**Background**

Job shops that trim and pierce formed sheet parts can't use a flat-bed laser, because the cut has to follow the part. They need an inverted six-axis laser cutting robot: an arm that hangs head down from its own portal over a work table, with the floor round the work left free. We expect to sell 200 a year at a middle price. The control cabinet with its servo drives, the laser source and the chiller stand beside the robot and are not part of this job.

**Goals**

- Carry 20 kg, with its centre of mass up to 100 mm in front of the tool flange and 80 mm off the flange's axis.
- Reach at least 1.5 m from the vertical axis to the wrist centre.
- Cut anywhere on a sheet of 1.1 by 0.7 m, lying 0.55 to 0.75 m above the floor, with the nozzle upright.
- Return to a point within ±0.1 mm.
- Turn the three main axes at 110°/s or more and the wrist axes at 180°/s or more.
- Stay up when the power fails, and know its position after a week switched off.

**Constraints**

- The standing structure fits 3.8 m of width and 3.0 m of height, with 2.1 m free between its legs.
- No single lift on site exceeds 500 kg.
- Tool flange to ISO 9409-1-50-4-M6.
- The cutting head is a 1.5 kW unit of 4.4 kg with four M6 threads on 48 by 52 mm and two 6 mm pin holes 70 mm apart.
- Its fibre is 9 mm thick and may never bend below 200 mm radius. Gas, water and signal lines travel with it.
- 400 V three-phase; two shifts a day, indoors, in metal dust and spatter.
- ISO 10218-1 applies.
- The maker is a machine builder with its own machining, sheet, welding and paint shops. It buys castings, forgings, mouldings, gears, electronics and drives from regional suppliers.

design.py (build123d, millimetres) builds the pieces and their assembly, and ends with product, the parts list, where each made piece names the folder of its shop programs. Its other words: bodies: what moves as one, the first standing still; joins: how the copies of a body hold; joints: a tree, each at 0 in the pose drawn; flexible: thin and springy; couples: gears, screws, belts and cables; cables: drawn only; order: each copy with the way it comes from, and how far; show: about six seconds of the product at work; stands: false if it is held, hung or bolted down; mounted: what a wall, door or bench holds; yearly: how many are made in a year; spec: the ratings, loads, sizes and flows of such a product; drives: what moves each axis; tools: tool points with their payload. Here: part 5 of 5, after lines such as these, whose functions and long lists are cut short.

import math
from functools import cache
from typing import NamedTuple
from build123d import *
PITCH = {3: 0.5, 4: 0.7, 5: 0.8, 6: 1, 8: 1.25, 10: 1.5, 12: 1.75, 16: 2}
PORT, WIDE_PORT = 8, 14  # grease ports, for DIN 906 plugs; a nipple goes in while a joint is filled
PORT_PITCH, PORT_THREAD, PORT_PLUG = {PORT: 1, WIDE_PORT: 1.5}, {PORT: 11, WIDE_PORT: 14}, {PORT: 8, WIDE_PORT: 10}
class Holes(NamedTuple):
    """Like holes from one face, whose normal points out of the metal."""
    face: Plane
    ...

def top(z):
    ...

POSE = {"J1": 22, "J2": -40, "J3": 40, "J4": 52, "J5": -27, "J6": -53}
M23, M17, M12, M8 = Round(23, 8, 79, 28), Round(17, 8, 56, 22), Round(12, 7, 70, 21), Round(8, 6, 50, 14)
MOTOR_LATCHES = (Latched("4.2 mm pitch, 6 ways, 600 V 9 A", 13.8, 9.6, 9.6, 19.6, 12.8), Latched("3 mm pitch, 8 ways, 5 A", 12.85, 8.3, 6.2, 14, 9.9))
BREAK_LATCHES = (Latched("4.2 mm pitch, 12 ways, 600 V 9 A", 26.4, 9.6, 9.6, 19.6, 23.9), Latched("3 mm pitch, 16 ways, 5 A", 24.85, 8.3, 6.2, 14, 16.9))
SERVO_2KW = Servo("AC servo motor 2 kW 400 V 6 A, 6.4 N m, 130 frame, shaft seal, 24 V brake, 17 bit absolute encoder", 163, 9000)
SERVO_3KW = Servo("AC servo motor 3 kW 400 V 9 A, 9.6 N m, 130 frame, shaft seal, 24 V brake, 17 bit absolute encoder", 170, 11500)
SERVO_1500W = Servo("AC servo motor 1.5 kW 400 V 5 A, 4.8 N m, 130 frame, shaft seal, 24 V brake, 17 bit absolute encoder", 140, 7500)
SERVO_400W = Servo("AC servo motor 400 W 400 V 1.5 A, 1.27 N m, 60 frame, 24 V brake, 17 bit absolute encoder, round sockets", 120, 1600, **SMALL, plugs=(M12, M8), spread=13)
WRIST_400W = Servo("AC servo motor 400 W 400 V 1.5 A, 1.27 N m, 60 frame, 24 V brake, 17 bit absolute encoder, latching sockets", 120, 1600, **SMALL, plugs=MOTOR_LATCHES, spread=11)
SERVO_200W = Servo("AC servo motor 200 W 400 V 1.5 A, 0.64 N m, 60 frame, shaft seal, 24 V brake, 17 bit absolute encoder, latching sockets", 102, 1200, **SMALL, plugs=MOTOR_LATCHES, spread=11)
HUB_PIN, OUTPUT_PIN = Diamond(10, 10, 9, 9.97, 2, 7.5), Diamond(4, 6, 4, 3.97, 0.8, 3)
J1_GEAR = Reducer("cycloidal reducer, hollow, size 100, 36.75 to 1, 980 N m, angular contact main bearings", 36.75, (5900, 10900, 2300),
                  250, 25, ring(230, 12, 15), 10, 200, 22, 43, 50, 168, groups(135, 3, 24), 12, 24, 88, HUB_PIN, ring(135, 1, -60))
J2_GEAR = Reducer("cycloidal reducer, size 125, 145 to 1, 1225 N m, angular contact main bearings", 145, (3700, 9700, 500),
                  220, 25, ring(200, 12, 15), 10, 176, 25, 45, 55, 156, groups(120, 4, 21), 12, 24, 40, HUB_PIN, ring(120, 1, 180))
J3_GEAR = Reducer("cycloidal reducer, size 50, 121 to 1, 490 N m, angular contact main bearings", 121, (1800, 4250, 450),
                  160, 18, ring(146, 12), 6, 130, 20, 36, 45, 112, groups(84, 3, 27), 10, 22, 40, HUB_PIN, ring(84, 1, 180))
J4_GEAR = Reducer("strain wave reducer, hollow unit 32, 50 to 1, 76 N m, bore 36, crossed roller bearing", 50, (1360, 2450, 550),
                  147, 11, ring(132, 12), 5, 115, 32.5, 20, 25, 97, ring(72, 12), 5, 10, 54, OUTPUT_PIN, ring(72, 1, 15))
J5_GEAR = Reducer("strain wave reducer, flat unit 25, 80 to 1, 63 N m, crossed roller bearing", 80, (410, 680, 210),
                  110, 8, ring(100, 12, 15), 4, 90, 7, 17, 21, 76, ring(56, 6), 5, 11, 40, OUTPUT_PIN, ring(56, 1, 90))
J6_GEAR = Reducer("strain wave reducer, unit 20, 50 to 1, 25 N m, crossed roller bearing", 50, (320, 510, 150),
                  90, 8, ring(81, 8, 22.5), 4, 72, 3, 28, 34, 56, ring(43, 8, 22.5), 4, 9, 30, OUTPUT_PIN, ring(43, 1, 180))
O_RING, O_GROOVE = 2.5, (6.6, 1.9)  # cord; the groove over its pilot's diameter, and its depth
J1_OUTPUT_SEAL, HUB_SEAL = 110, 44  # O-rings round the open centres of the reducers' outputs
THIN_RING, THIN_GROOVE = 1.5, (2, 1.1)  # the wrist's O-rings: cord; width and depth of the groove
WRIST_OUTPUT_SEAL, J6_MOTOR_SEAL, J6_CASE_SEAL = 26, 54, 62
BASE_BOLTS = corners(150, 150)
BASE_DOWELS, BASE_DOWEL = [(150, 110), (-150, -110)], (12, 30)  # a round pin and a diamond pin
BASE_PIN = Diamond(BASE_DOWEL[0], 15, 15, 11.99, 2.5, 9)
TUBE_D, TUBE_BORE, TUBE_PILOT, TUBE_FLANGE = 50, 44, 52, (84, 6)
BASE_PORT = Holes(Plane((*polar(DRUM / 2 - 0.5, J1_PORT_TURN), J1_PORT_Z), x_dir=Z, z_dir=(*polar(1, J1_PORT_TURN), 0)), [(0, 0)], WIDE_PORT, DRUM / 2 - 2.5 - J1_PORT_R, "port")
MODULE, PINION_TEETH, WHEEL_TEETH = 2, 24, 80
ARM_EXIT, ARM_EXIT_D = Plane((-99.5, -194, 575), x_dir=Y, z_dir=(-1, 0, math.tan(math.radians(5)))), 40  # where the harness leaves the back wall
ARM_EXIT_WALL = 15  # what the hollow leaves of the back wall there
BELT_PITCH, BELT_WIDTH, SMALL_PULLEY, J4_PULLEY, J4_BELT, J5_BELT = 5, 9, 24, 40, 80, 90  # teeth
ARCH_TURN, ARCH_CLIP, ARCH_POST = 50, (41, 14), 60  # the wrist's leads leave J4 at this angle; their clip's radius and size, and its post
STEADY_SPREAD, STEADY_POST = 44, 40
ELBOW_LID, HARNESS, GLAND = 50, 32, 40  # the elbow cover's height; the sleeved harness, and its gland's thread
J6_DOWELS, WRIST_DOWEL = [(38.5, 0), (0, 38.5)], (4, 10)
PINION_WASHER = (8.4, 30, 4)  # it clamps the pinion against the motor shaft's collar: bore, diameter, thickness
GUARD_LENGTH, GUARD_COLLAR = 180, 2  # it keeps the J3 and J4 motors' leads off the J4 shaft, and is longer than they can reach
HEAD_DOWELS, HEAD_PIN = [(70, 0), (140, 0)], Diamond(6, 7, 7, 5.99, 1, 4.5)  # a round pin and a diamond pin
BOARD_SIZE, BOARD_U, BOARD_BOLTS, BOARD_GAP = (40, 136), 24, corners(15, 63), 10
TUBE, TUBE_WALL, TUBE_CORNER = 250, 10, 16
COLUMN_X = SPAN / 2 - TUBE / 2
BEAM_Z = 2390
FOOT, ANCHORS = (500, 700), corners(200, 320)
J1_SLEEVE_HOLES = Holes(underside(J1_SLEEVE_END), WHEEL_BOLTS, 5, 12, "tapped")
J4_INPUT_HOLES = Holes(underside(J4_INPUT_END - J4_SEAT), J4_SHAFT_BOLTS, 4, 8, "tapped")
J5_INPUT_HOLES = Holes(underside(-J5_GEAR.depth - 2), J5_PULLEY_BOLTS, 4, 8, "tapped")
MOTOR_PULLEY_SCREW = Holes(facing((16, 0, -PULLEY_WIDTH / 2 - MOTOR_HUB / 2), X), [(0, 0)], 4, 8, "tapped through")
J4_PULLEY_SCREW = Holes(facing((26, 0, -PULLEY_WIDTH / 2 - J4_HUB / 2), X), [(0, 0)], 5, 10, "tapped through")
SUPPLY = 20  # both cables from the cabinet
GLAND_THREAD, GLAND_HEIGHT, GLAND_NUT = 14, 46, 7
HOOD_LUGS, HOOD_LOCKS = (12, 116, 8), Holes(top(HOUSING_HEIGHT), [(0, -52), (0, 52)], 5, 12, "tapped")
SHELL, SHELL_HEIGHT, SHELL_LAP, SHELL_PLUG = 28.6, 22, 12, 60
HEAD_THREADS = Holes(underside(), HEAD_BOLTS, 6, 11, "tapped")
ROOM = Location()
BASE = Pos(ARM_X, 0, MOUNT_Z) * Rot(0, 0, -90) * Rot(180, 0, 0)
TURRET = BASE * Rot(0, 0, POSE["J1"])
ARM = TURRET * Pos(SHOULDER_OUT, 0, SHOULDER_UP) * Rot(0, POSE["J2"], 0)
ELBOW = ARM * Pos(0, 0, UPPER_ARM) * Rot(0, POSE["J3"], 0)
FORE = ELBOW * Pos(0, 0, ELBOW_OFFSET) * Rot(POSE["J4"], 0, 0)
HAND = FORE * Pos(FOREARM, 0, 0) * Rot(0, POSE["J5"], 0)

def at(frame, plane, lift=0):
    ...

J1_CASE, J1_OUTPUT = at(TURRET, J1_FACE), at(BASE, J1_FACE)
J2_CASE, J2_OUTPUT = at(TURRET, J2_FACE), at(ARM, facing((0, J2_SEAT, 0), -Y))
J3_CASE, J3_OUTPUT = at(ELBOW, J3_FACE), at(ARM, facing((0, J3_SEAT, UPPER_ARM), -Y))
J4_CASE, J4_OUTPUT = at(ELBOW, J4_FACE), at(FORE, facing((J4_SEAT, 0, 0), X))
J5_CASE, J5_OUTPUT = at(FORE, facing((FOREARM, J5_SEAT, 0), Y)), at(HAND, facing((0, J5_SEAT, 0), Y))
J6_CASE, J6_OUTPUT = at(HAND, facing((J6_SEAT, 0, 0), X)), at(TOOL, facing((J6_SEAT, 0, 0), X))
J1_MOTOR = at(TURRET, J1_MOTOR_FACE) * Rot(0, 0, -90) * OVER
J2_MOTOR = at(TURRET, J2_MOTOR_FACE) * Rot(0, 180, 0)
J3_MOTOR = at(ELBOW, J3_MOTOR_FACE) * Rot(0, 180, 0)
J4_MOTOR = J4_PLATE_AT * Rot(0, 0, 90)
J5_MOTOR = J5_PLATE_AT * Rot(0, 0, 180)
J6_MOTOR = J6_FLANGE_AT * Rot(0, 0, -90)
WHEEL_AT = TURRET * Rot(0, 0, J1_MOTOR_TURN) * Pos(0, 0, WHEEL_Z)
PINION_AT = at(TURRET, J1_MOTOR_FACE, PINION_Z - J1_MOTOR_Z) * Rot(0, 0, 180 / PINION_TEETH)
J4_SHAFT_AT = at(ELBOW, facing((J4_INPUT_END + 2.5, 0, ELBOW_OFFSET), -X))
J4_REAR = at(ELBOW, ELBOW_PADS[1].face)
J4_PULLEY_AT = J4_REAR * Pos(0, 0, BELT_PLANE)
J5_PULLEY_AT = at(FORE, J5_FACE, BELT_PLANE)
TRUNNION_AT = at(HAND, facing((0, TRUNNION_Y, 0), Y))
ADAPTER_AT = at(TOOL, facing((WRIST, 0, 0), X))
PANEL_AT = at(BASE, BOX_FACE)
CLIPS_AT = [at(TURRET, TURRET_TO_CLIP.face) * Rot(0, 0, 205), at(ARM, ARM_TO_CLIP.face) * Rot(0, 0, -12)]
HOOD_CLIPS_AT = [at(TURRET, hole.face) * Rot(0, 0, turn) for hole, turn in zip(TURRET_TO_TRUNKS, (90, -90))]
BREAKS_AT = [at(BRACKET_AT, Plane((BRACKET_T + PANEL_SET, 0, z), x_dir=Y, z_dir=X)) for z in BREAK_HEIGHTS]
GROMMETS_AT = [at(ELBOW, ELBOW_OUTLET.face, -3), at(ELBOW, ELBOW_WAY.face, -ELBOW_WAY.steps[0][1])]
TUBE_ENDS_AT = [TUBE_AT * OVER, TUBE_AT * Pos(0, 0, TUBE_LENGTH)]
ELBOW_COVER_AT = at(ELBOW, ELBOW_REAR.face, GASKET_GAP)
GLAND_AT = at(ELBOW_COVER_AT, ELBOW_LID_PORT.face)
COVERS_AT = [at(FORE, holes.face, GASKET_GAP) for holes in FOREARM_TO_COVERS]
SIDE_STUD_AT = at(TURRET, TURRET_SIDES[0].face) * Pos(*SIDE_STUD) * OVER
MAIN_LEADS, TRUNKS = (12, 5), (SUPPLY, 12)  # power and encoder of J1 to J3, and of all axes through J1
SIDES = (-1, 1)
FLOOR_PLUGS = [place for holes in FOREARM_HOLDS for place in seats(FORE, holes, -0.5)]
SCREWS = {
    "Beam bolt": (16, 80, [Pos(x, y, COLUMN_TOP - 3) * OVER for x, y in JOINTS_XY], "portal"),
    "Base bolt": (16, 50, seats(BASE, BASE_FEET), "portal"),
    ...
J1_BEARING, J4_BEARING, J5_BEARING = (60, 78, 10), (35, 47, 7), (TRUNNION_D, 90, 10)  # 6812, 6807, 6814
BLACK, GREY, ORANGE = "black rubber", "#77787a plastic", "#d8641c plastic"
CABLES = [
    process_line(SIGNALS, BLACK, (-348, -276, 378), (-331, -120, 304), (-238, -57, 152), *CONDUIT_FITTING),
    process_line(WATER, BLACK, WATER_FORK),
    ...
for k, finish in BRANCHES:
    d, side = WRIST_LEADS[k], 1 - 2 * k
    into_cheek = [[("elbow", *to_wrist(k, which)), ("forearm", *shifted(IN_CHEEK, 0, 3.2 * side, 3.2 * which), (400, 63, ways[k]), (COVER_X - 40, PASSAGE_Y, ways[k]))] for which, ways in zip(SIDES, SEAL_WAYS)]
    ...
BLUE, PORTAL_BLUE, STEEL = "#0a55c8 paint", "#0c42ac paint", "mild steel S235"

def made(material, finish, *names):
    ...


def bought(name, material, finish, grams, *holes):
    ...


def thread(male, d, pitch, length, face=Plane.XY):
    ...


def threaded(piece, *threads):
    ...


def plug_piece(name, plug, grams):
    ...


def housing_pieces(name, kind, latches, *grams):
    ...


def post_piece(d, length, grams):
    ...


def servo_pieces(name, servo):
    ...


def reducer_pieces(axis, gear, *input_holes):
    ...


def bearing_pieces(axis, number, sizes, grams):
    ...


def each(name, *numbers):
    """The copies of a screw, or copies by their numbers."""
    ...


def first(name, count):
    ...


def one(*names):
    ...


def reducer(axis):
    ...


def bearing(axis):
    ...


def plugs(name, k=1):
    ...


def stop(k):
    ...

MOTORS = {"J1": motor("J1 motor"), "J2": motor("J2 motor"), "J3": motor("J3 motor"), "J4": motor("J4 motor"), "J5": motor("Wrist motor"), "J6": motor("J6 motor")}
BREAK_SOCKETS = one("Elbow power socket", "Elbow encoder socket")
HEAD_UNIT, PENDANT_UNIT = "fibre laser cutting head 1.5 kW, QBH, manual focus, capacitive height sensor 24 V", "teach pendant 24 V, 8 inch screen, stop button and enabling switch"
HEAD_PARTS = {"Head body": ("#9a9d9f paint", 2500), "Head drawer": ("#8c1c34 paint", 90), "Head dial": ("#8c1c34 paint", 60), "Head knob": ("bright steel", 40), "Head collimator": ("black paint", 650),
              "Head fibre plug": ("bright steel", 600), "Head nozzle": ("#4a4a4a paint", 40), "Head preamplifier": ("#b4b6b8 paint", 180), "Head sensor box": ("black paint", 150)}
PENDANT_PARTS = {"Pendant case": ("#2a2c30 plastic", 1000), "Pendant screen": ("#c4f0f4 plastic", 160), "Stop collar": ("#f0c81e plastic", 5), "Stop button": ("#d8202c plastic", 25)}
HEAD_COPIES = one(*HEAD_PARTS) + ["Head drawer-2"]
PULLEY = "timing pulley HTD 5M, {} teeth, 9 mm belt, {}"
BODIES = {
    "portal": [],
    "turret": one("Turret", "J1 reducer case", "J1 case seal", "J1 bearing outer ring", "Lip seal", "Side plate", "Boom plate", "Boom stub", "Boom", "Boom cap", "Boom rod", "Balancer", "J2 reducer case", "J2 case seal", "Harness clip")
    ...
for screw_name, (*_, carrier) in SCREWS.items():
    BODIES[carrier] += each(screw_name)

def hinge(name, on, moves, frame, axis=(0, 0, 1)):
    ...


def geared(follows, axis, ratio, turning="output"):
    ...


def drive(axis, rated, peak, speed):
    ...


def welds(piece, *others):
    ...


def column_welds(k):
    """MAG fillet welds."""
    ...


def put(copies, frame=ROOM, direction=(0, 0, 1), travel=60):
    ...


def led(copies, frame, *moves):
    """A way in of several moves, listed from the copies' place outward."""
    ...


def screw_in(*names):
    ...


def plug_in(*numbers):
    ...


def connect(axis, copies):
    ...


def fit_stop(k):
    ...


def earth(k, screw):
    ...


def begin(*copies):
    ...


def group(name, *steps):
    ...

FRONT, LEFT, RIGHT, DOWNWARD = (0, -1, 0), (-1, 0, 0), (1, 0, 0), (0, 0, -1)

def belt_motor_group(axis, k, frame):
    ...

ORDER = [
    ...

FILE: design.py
    group("base", begin("Base-1"), put("Hub dowel-1", BASE, travel=15)),
    group("side plate", begin("Side plate-1"), put("Side plate bolt-1", SIDE_STUD_AT, travel=25), put("Side plate nut-1", SIDE_STUD_AT, DOWNWARD, 25)),
    group("J1 motor", begin(*MOTORS["J1"]), put("Motor seal-1", J1_MOTOR), put("J1 pinion-1", J1_MOTOR, travel=45), put("Pinion washer-1", J1_MOTOR, travel=20), screw_in("Pinion screw")),
    group("shoulder", begin("Turret-1"), put("Lip seal-1", J1_CASE, travel=100), fit_stop(1), fit_stop(2), put("@J1 reducer", J1_CASE, travel=100), screw_in("J1 case screw"),
          put("J1 output seal-1", J1_CASE), put("@base", J1_CASE, travel=100), screw_in("J1 output screw"), put("Tube seal-1", J1_CASE), put("Cable tube-1", J1_CASE, travel=220), screw_in("Cable tube screw"),
          [put(f"Tube bush-{k}", place, travel=12) for k, place in enumerate(TUBE_ENDS_AT, 1)], put(["Supply clip-3", "Trunk clip-1"], J1_CASE), screw_in("Base clip screw"),
          put(["Supply clip-4", "Trunk clip-2"], TURRET, LEFT, 30), [put(copy, place, travel=14) for copy, place in zip(each("Hood clip screw"), HOOD_CLIPS_AT)],
          earth(1, "Earth screw"), earth(2, "Turret earth screw"), put("Base grease plug-1", at(BASE, BASE_PORT.face), travel=12),
          put("@connector plate", PANEL_AT), screw_in("Connector plate screw"), put("@J1 motor", TURRET, travel=70), screw_in("J1 motor screw"), connect("J1", plugs("Motor")),
          put("J2 case seal-1", J2_CASE), put(reducer("J2"), J2_CASE, travel=80), screw_in("J2 case screw"),
          put("Motor seal-2", TURRET, (0, 1, 0), 220), put(MOTORS["J2"], TURRET, (0, 1, 0), 260), screw_in("J2 motor screw", "J2 gear screw"), connect("J2", plugs("Motor", 2)),
          put("@side plate", TURRET, (0, -1, 0)), screw_in("Side plate screw"), plug_in(1, 2), put("Harness clip-1", TURRET, travel=20), screw_in("Turret clip screw")),
    group("wrist body", begin("Wrist body-1"), put("Output dowel-2", J5_OUTPUT, DOWNWARD, 10), put(first("Wrist dowel", 2), J6_CASE, travel=15)),
    group("J4 reducer", begin(*reducer("J4")), put("J4 shaft-1", J4_SHAFT_AT), screw_in("J4 shaft screw")),

    belt_motor_group("J4", 1, J4_MOTOR), belt_motor_group("J5", 2, J5_MOTOR),
    group("J6 drive", begin("J6 motor flange-1"), plug_in(6), put("J6 motor seal-1", J6_CASE, DOWNWARD, 10), put(MOTORS["J6"], J6_CASE, DOWNWARD, 35), screw_in("J6 motor screw"),
          put("J6 case seal-1", J6_CASE, travel=25), put(reducer("J6"), J6_CASE, travel=35), screw_in("J6 gear screw")),
    group("tool flange", begin("Tool flange-1"), put("Tool dowel-1", J6_CASE, travel=15), put("Output dowel-3", J6_CASE, DOWNWARD, 10), put("Output seal-2", J6_CASE, DOWNWARD, 10), plug_in(7)),
    group("head adapter", begin("Head adapter-1"), put(one("Head dowel", "Head diamond pin"), J6_CASE, travel=15)),
    group("plug break", begin("Plug bracket-1"), put(BREAK_SOCKETS, BREAKS_AT[0], travel=25)),
    group("trunnion", begin("Trunnion-1"), put(bearing("J5"), TRUNNION_AT, DOWNWARD, 20), put("Bearing spacer-1", TRUNNION_AT, DOWNWARD, 10), put("Trunnion grommet-1", TRUNNION_AT, travel=20)),
    group("fork", begin("Forearm-1"), put("Output dowel-1", FORE, LEFT), put("Liner bush-1", FORE, LEFT), put("Liner-1", FORE, LEFT), led(["Edge bush-1"], FORE, (70, 0, 0), (0, 0, 120)), put("Edge bush-2", FORE, LEFT, 12),
          [put(each("Floor plug", *range(k, k + 4)), FLOOR_PLUGS[k], travel=12) for k in (1, 5)], led(["Lead seal-1"], FORE, (18, 0, 0), (0, 30, 0)), put("@wrist body", FORE, RIGHT, 180),
          put("Output seal-1", FORE, (0, -1, 0)), put(reducer("J5"), FORE, (0, -1, 0)), screw_in("J5 case screw"), put(each("J5 output screw"), FORE, (0, 1, 0), 130),
          put("@trunnion", FORE, (0, 1, 0), 35), screw_in("Trunnion screw"),
          put("@J6 drive", J6_CASE, travel=130), screw_in("J6 case screw"),
          [led([copy], HAND, (0, 11, 0), (-32, 0, 0), (0, 0, -140)) for copy in plugs("Wrist", 2)],
          [led(copies, HAND, (-out, 0, 0), (0, 0, -140)) for copies, out in ((["Wrist lid gasket-1"], 3), (["Wrist lid-1"], 3), (each("Wrist lid screw"), 12))],
          put("@tool flange", J6_CASE, travel=20), screw_in("Tool flange screw"),
          put("J5 pulley-1", J5_PULLEY_AT, travel=20), screw_in("J5 pulley screw"), put("@J5 motor", J5_MOTOR, travel=150), screw_in("J5 plate screw"), [led([copy], FORE, (-11, 0, 0), (0, 50, 0)) for copy in plugs("Wrist")],
          {"put": ["J5 belt-1"], "in_place": "wound"}, put("Belt cover gasket-1", COVERS_AT[0], travel=30), put("Belt cover-1", COVERS_AT[0], travel=30), screw_in("Belt cover screw"),
          put("Cable cover gasket-1", COVERS_AT[1], travel=30), put("Cable cover-1", COVERS_AT[1], travel=30), screw_in("Cable cover screw")),
    group("elbow cover", begin("Elbow cover-1"), put("Harness gland-1", GLAND_AT, travel=20), put("Gland nut-1", GLAND_AT, DOWNWARD)),
    group("elbow", begin("Elbow-1"), fit_stop(3), plug_in(5), earth(3, "Elbow earth screw"), [put(f"Outlet grommet-{k}", place, travel=20) for k, place in enumerate(GROMMETS_AT, 1)],
          put("Shaft guard-1", J4_REAR, travel=GUARD_LENGTH + 50), put("@plug break", J4_REAR), screw_in("Bracket screw"),
          put("J3 case seal-1", J3_CASE), put(reducer("J3"), J3_CASE), screw_in("J3 case screw"),
          put("Motor seal-3", ELBOW, (0, 1, 0), 120), put(MOTORS["J3"], ELBOW, (0, 1, 0), 150), screw_in("J3 motor screw", "J3 gear screw"), connect("J3", plugs("Motor", 3)),
          put("@J4 reducer", J4_CASE, travel=330), screw_in("J4 case screw"), put(bearing("J4"), J4_REAR), put("J4 pulley-1", J4_REAR), put("J4 pulley screw-1", J4_REAR, RIGHT, 80), put("Access plug-1", J4_REAR, RIGHT, 15),
          put("@J4 motor", J4_MOTOR, travel=170), screw_in("J4 plate screw"), connect("J4", plugs("J4")),
          put("@fork", J4_CASE, travel=360), led(each("J4 output screw"), FORE, (80, 0, 0), (0, 0, 150)),
          put(first("Steady post", 2) + ["Clip post-1"], J4_REAR), put("J4 belt-1", J4_REAR), put("Liner steady-1", J4_REAR, travel=15), screw_in("Steady screw"),
          [led([copy], ELBOW, (0, 0, 11), (-70, 0, 0)) for copy in plugs("Elbow")], put("Lead clip-1", J4_REAR, travel=15), screw_in("Lead clip screw"), put("Elbow cover gasket-1", ELBOW_COVER_AT), put("@elbow cover", ELBOW_COVER_AT), screw_in("Elbow cover screw")),
    group("upper arm", begin("Upper arm-1"), put(each("Hub dowel", 2, 3), J2_CASE, DOWNWARD, 15), put(first("Hub seal", 2), J2_CASE, DOWNWARD, 30), put("Harness clip-2", CLIPS_AT[1], travel=40), screw_in("Arm clip screw"), earth(4, "Arm earth screw"),
          put("Harness grommet-1", at(ARM, ARM_EXIT), travel=20), put("Hub cap-1", J2_CASE, travel=15), put("J3 stop block-1", J2_CASE, DOWNWARD, 20), screw_in("Stop block screw")),
    group("arm", put("@shoulder"), put("@upper arm", J2_CASE), put("J2 pressure ring-1", J2_CASE), screw_in("J2 output screw"),
          put("@elbow", J3_CASE, DOWNWARD), put("J3 pressure ring-1", J3_CASE), screw_in("J3 output screw"), plug_in(3, 4)),
    begin(*first("Anchor stud", 8)), put("@column 1", travel=80), put("@column 2", travel=80), put(first("Anchor washer", 8)), put(first("Anchor nut", 8)),
    put("@beam"), put(each("Beam washer", *range(17, 33)), direction=DOWNWARD, travel=10), *screw_in("Beam bolt"),
    *[led(each(name, *range(k, 17, 2)), ROOM, (0, 0, 42), (0, 150 * side, 0)) for name in ("Beam washer", "Beam nut") for k, side in enumerate(SIDES, 1)],
    put(one("Base dowel", "Diamond pin"), direction=DOWNWARD, travel=20), put(first("Supply clip", 2), direction=(0, 1, 0), travel=20), *screw_in("Supply clip screw"),
    put("@arm", direction=DOWNWARD), *[led([copy], BASE, (0, 0, 55), (x, y, 0)) for copy, (x, y) in zip(each("Base bolt"), BASE_BOLTS)],
    put(one("Power plug", "Encoder plug"), PANEL_AT, travel=30), *screw_in("Hood screw"),
    put("@boom", TURRET, (0, 1, 0)), *screw_in("Boom plate screw"), {"put": ["Balancer-1"], "along": "Boom rod-1"},
    put("@head adapter", J6_CASE, travel=20), *screw_in("Adapter screw"), put(HEAD_COPIES, J6_CASE), *screw_in("Head screw"),
    led(one(*PENDANT_PARTS), ROOM, (0, -4, 3), (0, -6, 1), (0, -40, 40), (0, -60, 0)), put("@table", direction=FRONT, travel=600),
]

# Taught points, J1 to J6: a window of 400 x 200 with the nozzle upright over the table.
WINDOW = [(34.2, -40.6, 25.0, 114.5, -34.0, -118.8), (28.8, -34.2, 22.5, 110.2, -31.1, -113.2), (24.8, -27.6, 19.1, 105.5, -29.0, -107.6), (9.6, -30.3, 20.6, 107.4, -29.8, -109.9),
          (-6.8, -29.1, 20.0, 106.6, -29.4, -108.9), (-7.6, -36.0, 23.3, 111.4, -31.8, -114.8), (-8.5, -42.6, 25.6, 115.8, -35.1, -120.5), (14.4, -44.2, 26.0, 116.6, -36.1, -121.8)]


def move_to(angles, seconds, **how):
    return {"move": {axis: round(angle - POSE[axis], 1) for axis, angle in zip(POSE, angles)}, "seconds": seconds, **how}


HOME, UNWOUND = tuple(POSE.values()), tuple({**POSE, "J4": POSE["J4"] - 275, "J6": POSE["J6"] + 275}.values())
SHOW = [move_to(WINDOW[0], 0.6), *[move_to(point, 0.35, steady=True) for point in WINDOW[1:] + WINDOW[:1]], move_to(HOME, 0.6), move_to(UNWOUND, 1.4), move_to(HOME, 1.4)]

product = {
    "name": "Inverted six-axis laser cutting robot on a portal",
    "yearly": 200,
    "pieces": {
        **made(STEEL, PORTAL_BLUE, "Column", "Foot plate", "Foot gusset", "Joint plate", "Knee plate", "Hook", "Beam", "End rib", "Middle rib", "End plate", "Cable tray"),
        **made(STEEL, "#3a3838 paint", "Mounting plate", "Table leg", "Long rail", "Short rail"),
        **made(STEEL, "#5c5652 paint", "Table top"),
        **made("ductile iron", BLUE, "Base", "Turret"),
        **made("aluminium A356", BLUE, "Upper arm", "Elbow", "Elbow cover", "Forearm", "Belt cover", "Cable cover", "Wrist body"),
        **made("aluminium 5052-H32", BLUE, "Wrist lid"),
        **made(STEEL, "#2a2022 paint", "Side plate", "Boom plate", "Connector plate"),
        **made(STEEL, "#b8bcbe paint", "Boom stub", "Boom", "Boom cap", "Boom rod"),
        **made(STEEL, "blackened steel", "J4 motor plate", "J5 motor plate", "Bearing spacer", "Plug bracket"),
        **made(STEEL, BLUE, "J3 stop block"), **made("steel C45", BLUE, "J2 pressure ring", "J3 pressure ring"),
        **made("rubber NBR", BLACK, "Belt cover gasket", "Cable cover gasket", "Elbow cover gasket", "Wrist lid gasket", "Lead seal"),
        **made("steel C45", "bright steel", "J4 shaft", "Trunnion"), **made("steel C45", "blackened steel", "Cable tube"),
        **made("alloy steel 42CrMo4", "ground steel", "J1 wheel"), **made("alloy steel 42CrMo4", "blackened steel", "Tool flange", "Stop pin"),
        **made("case-hardening steel 16MnCr5", "ground steel", "J1 pinion"),
        **made("aluminium 6061-T6", "aluminium", "Liner", "Liner bush", "Shaft guard", "J6 motor flange", "Head adapter"),
        **made("acetal (POM)", "white plastic", "Liner steady"),
        **made("FR4", "green", "Battery board"),
        **{name: {"bought": f"ISO4762 M{d}x{length}", "finish": BLUE if name in ("J2 output screw", "J3 output screw") else "blackened steel"} for name, (d, length, *_) in SCREWS.items()},
        "Beam washer": {"bought": "ISO7089 M16", "finish": "blackened steel"}, "Beam nut": {"bought": "ISO4032 M16", "finish": "blackened steel"},
        "Anchor stud": {"bought": "ROD M20x60"}, "Anchor washer": {"bought": "ISO7089 M20"}, "Anchor nut": {"bought": "ISO4032 M20"},
        **{name: {"bought": f"ISO2338 {d}x{length}"} for name, (d, length) in (("Wrist dowel", WRIST_DOWEL), ("Base dowel", BASE_DOWEL), ("Tool dowel", (6, 14)), ("Head dowel", (6, 14)))},
        **{name: bought(pin.name, "steel", "ground steel", grams) for name, pin, grams in (("Diamond pin", BASE_PIN, 21), ("Hub dowel", HUB_PIN, 9.4), ("Output dowel", OUTPUT_PIN, 0.8), ("Head diamond pin", HEAD_PIN, 2.4))},
        "Floor plug": {"bought": "ISO4026 M8x8"}, "Side plate bolt": {"bought": "ISO4017 M8x20"}, "Side plate nut": {"bought": "ISO4032 M8"},
        "Hub cap": threaded(bought("nylon screw plug M8 x 10, hexagon socket", "pa6", "#e0b820 plastic", 0.5), thread(True, 8, PITCH[8], 10)),
        "Stop buffer": bought("buffer sleeve 19.4 x 26 x 25, polyurethane 90 Shore A", "rubber", BLACK, 6.5),
        "Motor pulley screw": {"bought": "ISO4026 M4x6"}, "J4 pulley screw": {"bought": "ISO4026 M5x8"}, "Access plug": {"bought": "ISO4026 M8x10"},
        "Pinion washer": bought("shaft end washer {} x {} x {}, hardened steel, 350 HV".format(*PINION_WASHER), "steel", "blackened steel", 20.5),
        "Earth lug": bought("bare ring terminal 6 mm2, M6", "copper, tinned", "tin", 2.1),
        "Earth lock washer": bought("spring lock washer M6, DIN 127 B, 6.1 x 11.8 x 1.6", "zinc steel", "zinc steel", 0.9),
        "Standoff": bought("hexagon standoff M3 x 10", "brass", "brass", 1.6, Holes(top(BOARD_GAP), [(0, 0)], 3, BOARD_GAP)),
        "Power socket": bought("heavy-duty connector 16B, bulkhead housing for screw locking, pin modules 3 x (3 x 40 A 690 V + 4 x 10 A) and 12 x 10 A, earth contact", "aluminium", "#8c9094 paint", 330, HOOD_LOCKS),
        "Power plug": bought("heavy-duty connector 16B, hood with top gland, socket modules 3 x (3 x 40 A 690 V + 4 x 10 A) and 12 x 10 A, earth contact", "aluminium", "#8c9094 paint", 390),
        "Encoder socket": threaded(bought("circular connector, shell 18, 32 contacts of 7.5 A, keyed, square flange with screws on 27", "aluminium", "#4c5238 paint", 40), thread(True, SHELL, 1.41, SHELL_LAP, top(SHELL_HEIGHT))),
        "Encoder plug": threaded(bought("circular cable plug, shell 18, 32 contacts of 7.5 A, keyed, coupling nut", "aluminium", "#4c5238 paint", 70), thread(False, SHELL, 1.41, SHELL_LAP)),
        "Motor power plug": plug_piece("servo power plug M23, 630 V 30 A, with brake contacts", M23, 130), "Motor encoder plug": plug_piece("encoder plug M17", M17, 60),
        "J4 power plug": plug_piece("servo power plug M12, 630 V 8 A, with brake contacts", M12, 55), "J4 encoder plug": plug_piece("encoder plug M8", M8, 20),
        **housing_pieces("Wrist {} plug", "latching plug", MOTOR_LATCHES, 2.5, 1.3),
        **housing_pieces("Elbow {} plug", "latching plug", BREAK_LATCHES, 5, 2.5), **housing_pieces("Elbow {} socket", "snap-in panel socket", BREAK_LATCHES, 6, 3),
        **{name: threaded(bought(f"taper screw plug DIN906 M{d}x{PORT_PITCH[d]}, steel, hexagon socket {d // 2}", STEEL, BLUE, grams), thread(True, d, PORT_PITCH[d], PORT_PLUG[d])) for name, d, grams in (("Grease plug", PORT, 2.5), ("Base grease plug", WIDE_PORT, 9.4))},
        "Steady post": post_piece(4, STEADY_POST, 14.4), "Clip post": post_piece(6, ARCH_POST, 44),
        "Harness clip": bought("P-clip 32 mm, band 15 wide, rubber-lined steel, M6", "zinc steel", "zinc steel", 22),
        **{name: bought(f"rubber-lined steel loop clamp for {d} mm cable, M6", "zinc steel", "zinc steel", grams) for name, d, grams in (("Supply clip", SUPPLY, 15), ("Trunk clip", TRUNKS[1], 11), ("Lead clip", ARCH_CLIP[1], 12))},
        "Outlet grommet": bought("split rubber grommet 32 x 22, 10 mm wall", "rubber NBR", BLACK, 9),
        "Trunnion grommet": bought("split rubber grommet 20 x 13, 4 mm panel", "rubber NBR", BLACK, 3),
        "Edge bush": bought("snap bushing 25 x 22, nylon", "pa6", "black plastic", 1.3), "Tube bush": bought("snap bushing 44 x 38, nylon", "pa6", "black plastic", 4),
        "Harness gland": threaded(bought("cable gland M40 x 1.5, cable 22 to 32 mm, nylon, IP68", "pa6", "black plastic", 80), thread(True, GLAND, 1.5, GLAND_THREAD)),
        "Gland nut": threaded(bought("gland lock nut M40 x 1.5, nylon", "pa6", "black plastic", 7), thread(False, GLAND, 1.5, GLAND_NUT, top(GLAND_NUT))),
        "Lip seal": bought("rotary shaft seal 50 x 72 x 8, type A, nbr", "rubber NBR", BLACK, 37),
        "Harness grommet": bought(f"split rubber grommet 40 x 32, {ARM_EXIT_WALL} mm wall", "rubber NBR", BLACK, 12),
        **{name: {"bought": f"ORING {bore_d}x{O_RING}"} for name, bore_d in (("Motor seal", SERVO_2KW.pilot), ("J1 case seal", J1_GEAR.body), ("J2 case seal", J2_GEAR.body), ("J3 case seal", J3_GEAR.body),
                                                                           ("J1 output seal", J1_OUTPUT_SEAL), ("Tube seal", TUBE_PILOT), ("Hub seal", HUB_SEAL))},
        **{name: {"bought": f"ORING {bore_d}x{THIN_RING}"} for name, bore_d in (("Output seal", WRIST_OUTPUT_SEAL), ("J6 motor seal", J6_MOTOR_SEAL), ("J6 case seal", J6_CASE_SEAL))},
        **servo_pieces("J1 motor", SERVO_2KW), **servo_pieces("J2 motor", SERVO_3KW), **servo_pieces("J3 motor", SERVO_1500W),
        **servo_pieces("J4 motor", SERVO_400W), **servo_pieces("Wrist motor", WRIST_400W), **servo_pieces("J6 motor", SERVO_200W),
        **reducer_pieces("J1", J1_GEAR, J1_SLEEVE_HOLES), **reducer_pieces("J2", J2_GEAR), **reducer_pieces("J3", J3_GEAR),
        **reducer_pieces("J4", J4_GEAR, J4_INPUT_HOLES), **reducer_pieces("J5", J5_GEAR, J5_INPUT_HOLES), **reducer_pieces("J6", J6_GEAR),
        **bearing_pieces("J1", 6812, J1_BEARING, 105), **bearing_pieces("J4", 6807, J4_BEARING, 28), **bearing_pieces("J5", 6814, J5_BEARING, 135),
        "Motor pulley": bought(PULLEY.format(SMALL_PULLEY, "two flanges, bore 14, keyway"), "aluminium", "aluminium", 45, MOTOR_PULLEY_SCREW),
        "J4 pulley": bought(PULLEY.format(J4_PULLEY, "no flanges, bore 35"), "aluminium", "aluminium", 120, J4_PULLEY_SCREW),
        "J5 pulley": bought(PULLEY.format(SMALL_PULLEY, "no flanges, bore 8, no hub, four holes"), "aluminium", "aluminium", 32),
        **{f"{axis} belt": {**bought(f"timing belt round-tooth 5 mm, 9 wide, endless, {teeth * BELT_PITCH} long, {teeth} teeth", "rubber", BLACK, 0.15 * teeth), "flexible": True} for axis, teeth in (("J4", J4_BELT), ("J5", J5_BELT))},
        **{name: bought(HEAD_UNIT, "aluminium", finish, grams, *([HEAD_THREADS] if name == "Head body" else [])) for name, (finish, grams) in HEAD_PARTS.items()},
        **{name: bought(PENDANT_UNIT, "ABS", finish, grams) for name, (finish, grams) in PENDANT_PARTS.items()},
        "Balancer": bought("spring balancer 1.5 to 3 kg, 1.5 m rope", "steel", "#e08a28 paint", 700),
    },
    "bodies": BODIES,
    "joins": [
        *column_welds(1), *column_welds(2),
        *welds("Beam-1", *each("Joint plate", 3, 4), "Mounting plate-1", *first("End rib", 12), *first("Middle rib", 4), *first("End plate", 2), *first("Cable tray", 2)),
        *welds("Joint plate-3", *first("End rib", 6)), *welds("Joint plate-4", *each("End rib", *range(7, 13))), *welds("Mounting plate-1", *first("Middle rib", 4)),
        *[weld for k, (long, short) in enumerate(((2, 2), (2, 1), (1, 1), (1, 2)), 1) for weld in welds(f"Table leg-{k}", *each("Long rail", long, long + 2), *each("Short rail", short, short + 2))],
        *welds("Table top-1", *each("Long rail", 3, 4), *each("Short rail", 3, 4)),
        *welds("Boom stub-1", "Boom plate-1", "Boom-1"), *welds("Boom-1", "Boom rod-1", "Boom cap-1"),
        ["Balancer-1", "Boom rod-1", "linked"],
        ["Pendant case-1", "Hook-2", "linked"],  # it only hangs there, and lifts off for teaching
        ["J1 bearing inner ring-1", "J1 wheel-1", "press"], ["J4 bearing inner ring-1", "J4 shaft-1", "press"], ["J5 bearing inner ring-1", "Trunnion-1", "press"],
        ["Lip seal-1", "Turret-1", "press"], ["Liner bush-1", "Forearm-1", "press"], ["Liner-1", "Liner bush-1", "glue"],
        ["Wrist dowel-1", "Wrist body-1", "press"], ["Wrist dowel-2", "Wrist body-1", "press"], ["Tool dowel-1", "Tool flange-1", "press"],
        *[[pin, link, "press"] for pin, link in zip(first("Hub dowel", 3) + first("Output dowel", 3), one("Base", "Upper arm", "Upper arm", "Forearm", "Wrist body", "Tool flange"))],
        *[[pin, "Head adapter-1", "press"] for pin in one("Head dowel", "Head diamond pin")],
        *[[f"{copy}-{k}", seat, "press"] for copy, seat in (("Edge bush", "Liner-1"), ("Tube bush", "Cable tube-1")) for k in (1, 2)],
        *[[stop(k)[0], link, "press"] for k, link in enumerate(one("Turret", "Turret", "Elbow"), 1)], *[[*stop(k), "press"] for k in (1, 2, 3)],
        ["Lead seal-1", "Forearm-1", "press"], ["Shaft guard-1", "Elbow-1", "press"], *[[pin, "Mounting plate-1", "press"] for pin in one("Base dowel", "Diamond pin")],
        *[[copy, MOTORS[axis][2], "snap"] for k, axis in enumerate(("J5", "J6"), 1) for copy in plugs("Wrist", k)],
        *[[copy, socket, "snap"] for copy, socket in zip(plugs("Elbow"), BREAK_SOCKETS)], *[[socket, "Plug bracket-1", "snap"] for socket in BREAK_SOCKETS],
    ],
    "joints": [
        hinge("J1", "portal", "turret", TURRET), hinge("J2", "turret", "upper arm", ARM, (0, 1, 0)), hinge("J3", "upper arm", "elbow", ELBOW, (0, 1, 0)),
        hinge("J4", "elbow", "forearm", J4_CASE), hinge("J5", "forearm", "wrist", HAND, (0, 1, 0)), hinge("J6", "wrist", "flange", J6_CASE),
        hinge("J1 input", "turret", "J1 input", WHEEL_AT), hinge("J1 rotor", "turret", "J1 rotor", PINION_AT),
        hinge("J2 rotor", "turret", "J2 rotor", J2_MOTOR), hinge("J3 rotor", "elbow", "J3 rotor", J3_MOTOR),
        hinge("J4 input", "elbow", "J4 input", J4_PULLEY_AT), hinge("J4 rotor", "elbow", "J4 rotor", J4_MOTOR),
        hinge("J5 input", "forearm", "J5 input", J5_PULLEY_AT), hinge("J5 rotor", "forearm", "J5 rotor", J5_MOTOR),
        hinge("J6 rotor", "wrist", "J6 rotor", J6_MOTOR),
    ],
    "couples": [
        geared("J1 input", "J1", -J1_GEAR.ratio, "case"), {"follows": "J1 rotor", "drive": "J1 input", "ratio": -WHEEL_TEETH / PINION_TEETH, "between": one("J1 pinion", "J1 wheel")},
        geared("J2 rotor", "J2", -J2_GEAR.ratio), geared("J3 rotor", "J3", J3_GEAR.ratio, "case"),
        geared("J4 input", "J4", J4_GEAR.ratio), {"follows": "J4 rotor", "drive": "J4 input", "between": ["Motor pulley-1", "J4 pulley-1"], "belt": "J4 belt-1"},
        geared("J5 input", "J5", J5_GEAR.ratio), {"follows": "J5 rotor", "drive": "J5 input", "between": ["Motor pulley-2", "J5 pulley-1"], "belt": "J5 belt-1"},
        geared("J6 rotor", "J6", -J6_GEAR.ratio),
    ],
    # Motor torque x ratio x efficiency (0.8 cycloidal, 0.7 strain wave), or the reducer's rating if that is less.
    "drives": [drive("J1", 600, 1800, 160), drive("J2", 1100, 3000, 150), drive("J3", 450, 1200, 170), drive("J4", 70, 210, 300), drive("J5", 63, 137, 300), drive("J6", 22, 56, 500)],
    "tools": [{"on": "Tool flange-1", "at": list(ADAPTER_AT.position), "payload_kg": 20}],
    "cables": CABLES,
    "order": ORDER,
    "show": SHOW,
    "stands": False,
    "mounted": first("Anchor stud", 8) + first("Foot plate", 2),  # the table stands loose on the floor
    # Mass is an estimate: arm 270 kg, portal 970, table 90, head, pendant and balancer 8.
    "spec": {"grams": 1338000, "size": [2 * COLUMN_X + FOOT[0], None, BEAM_Z + TUBE + 10], "volts": 400, "mates": [["Tool flange-1", "PCD 50"]]},
}
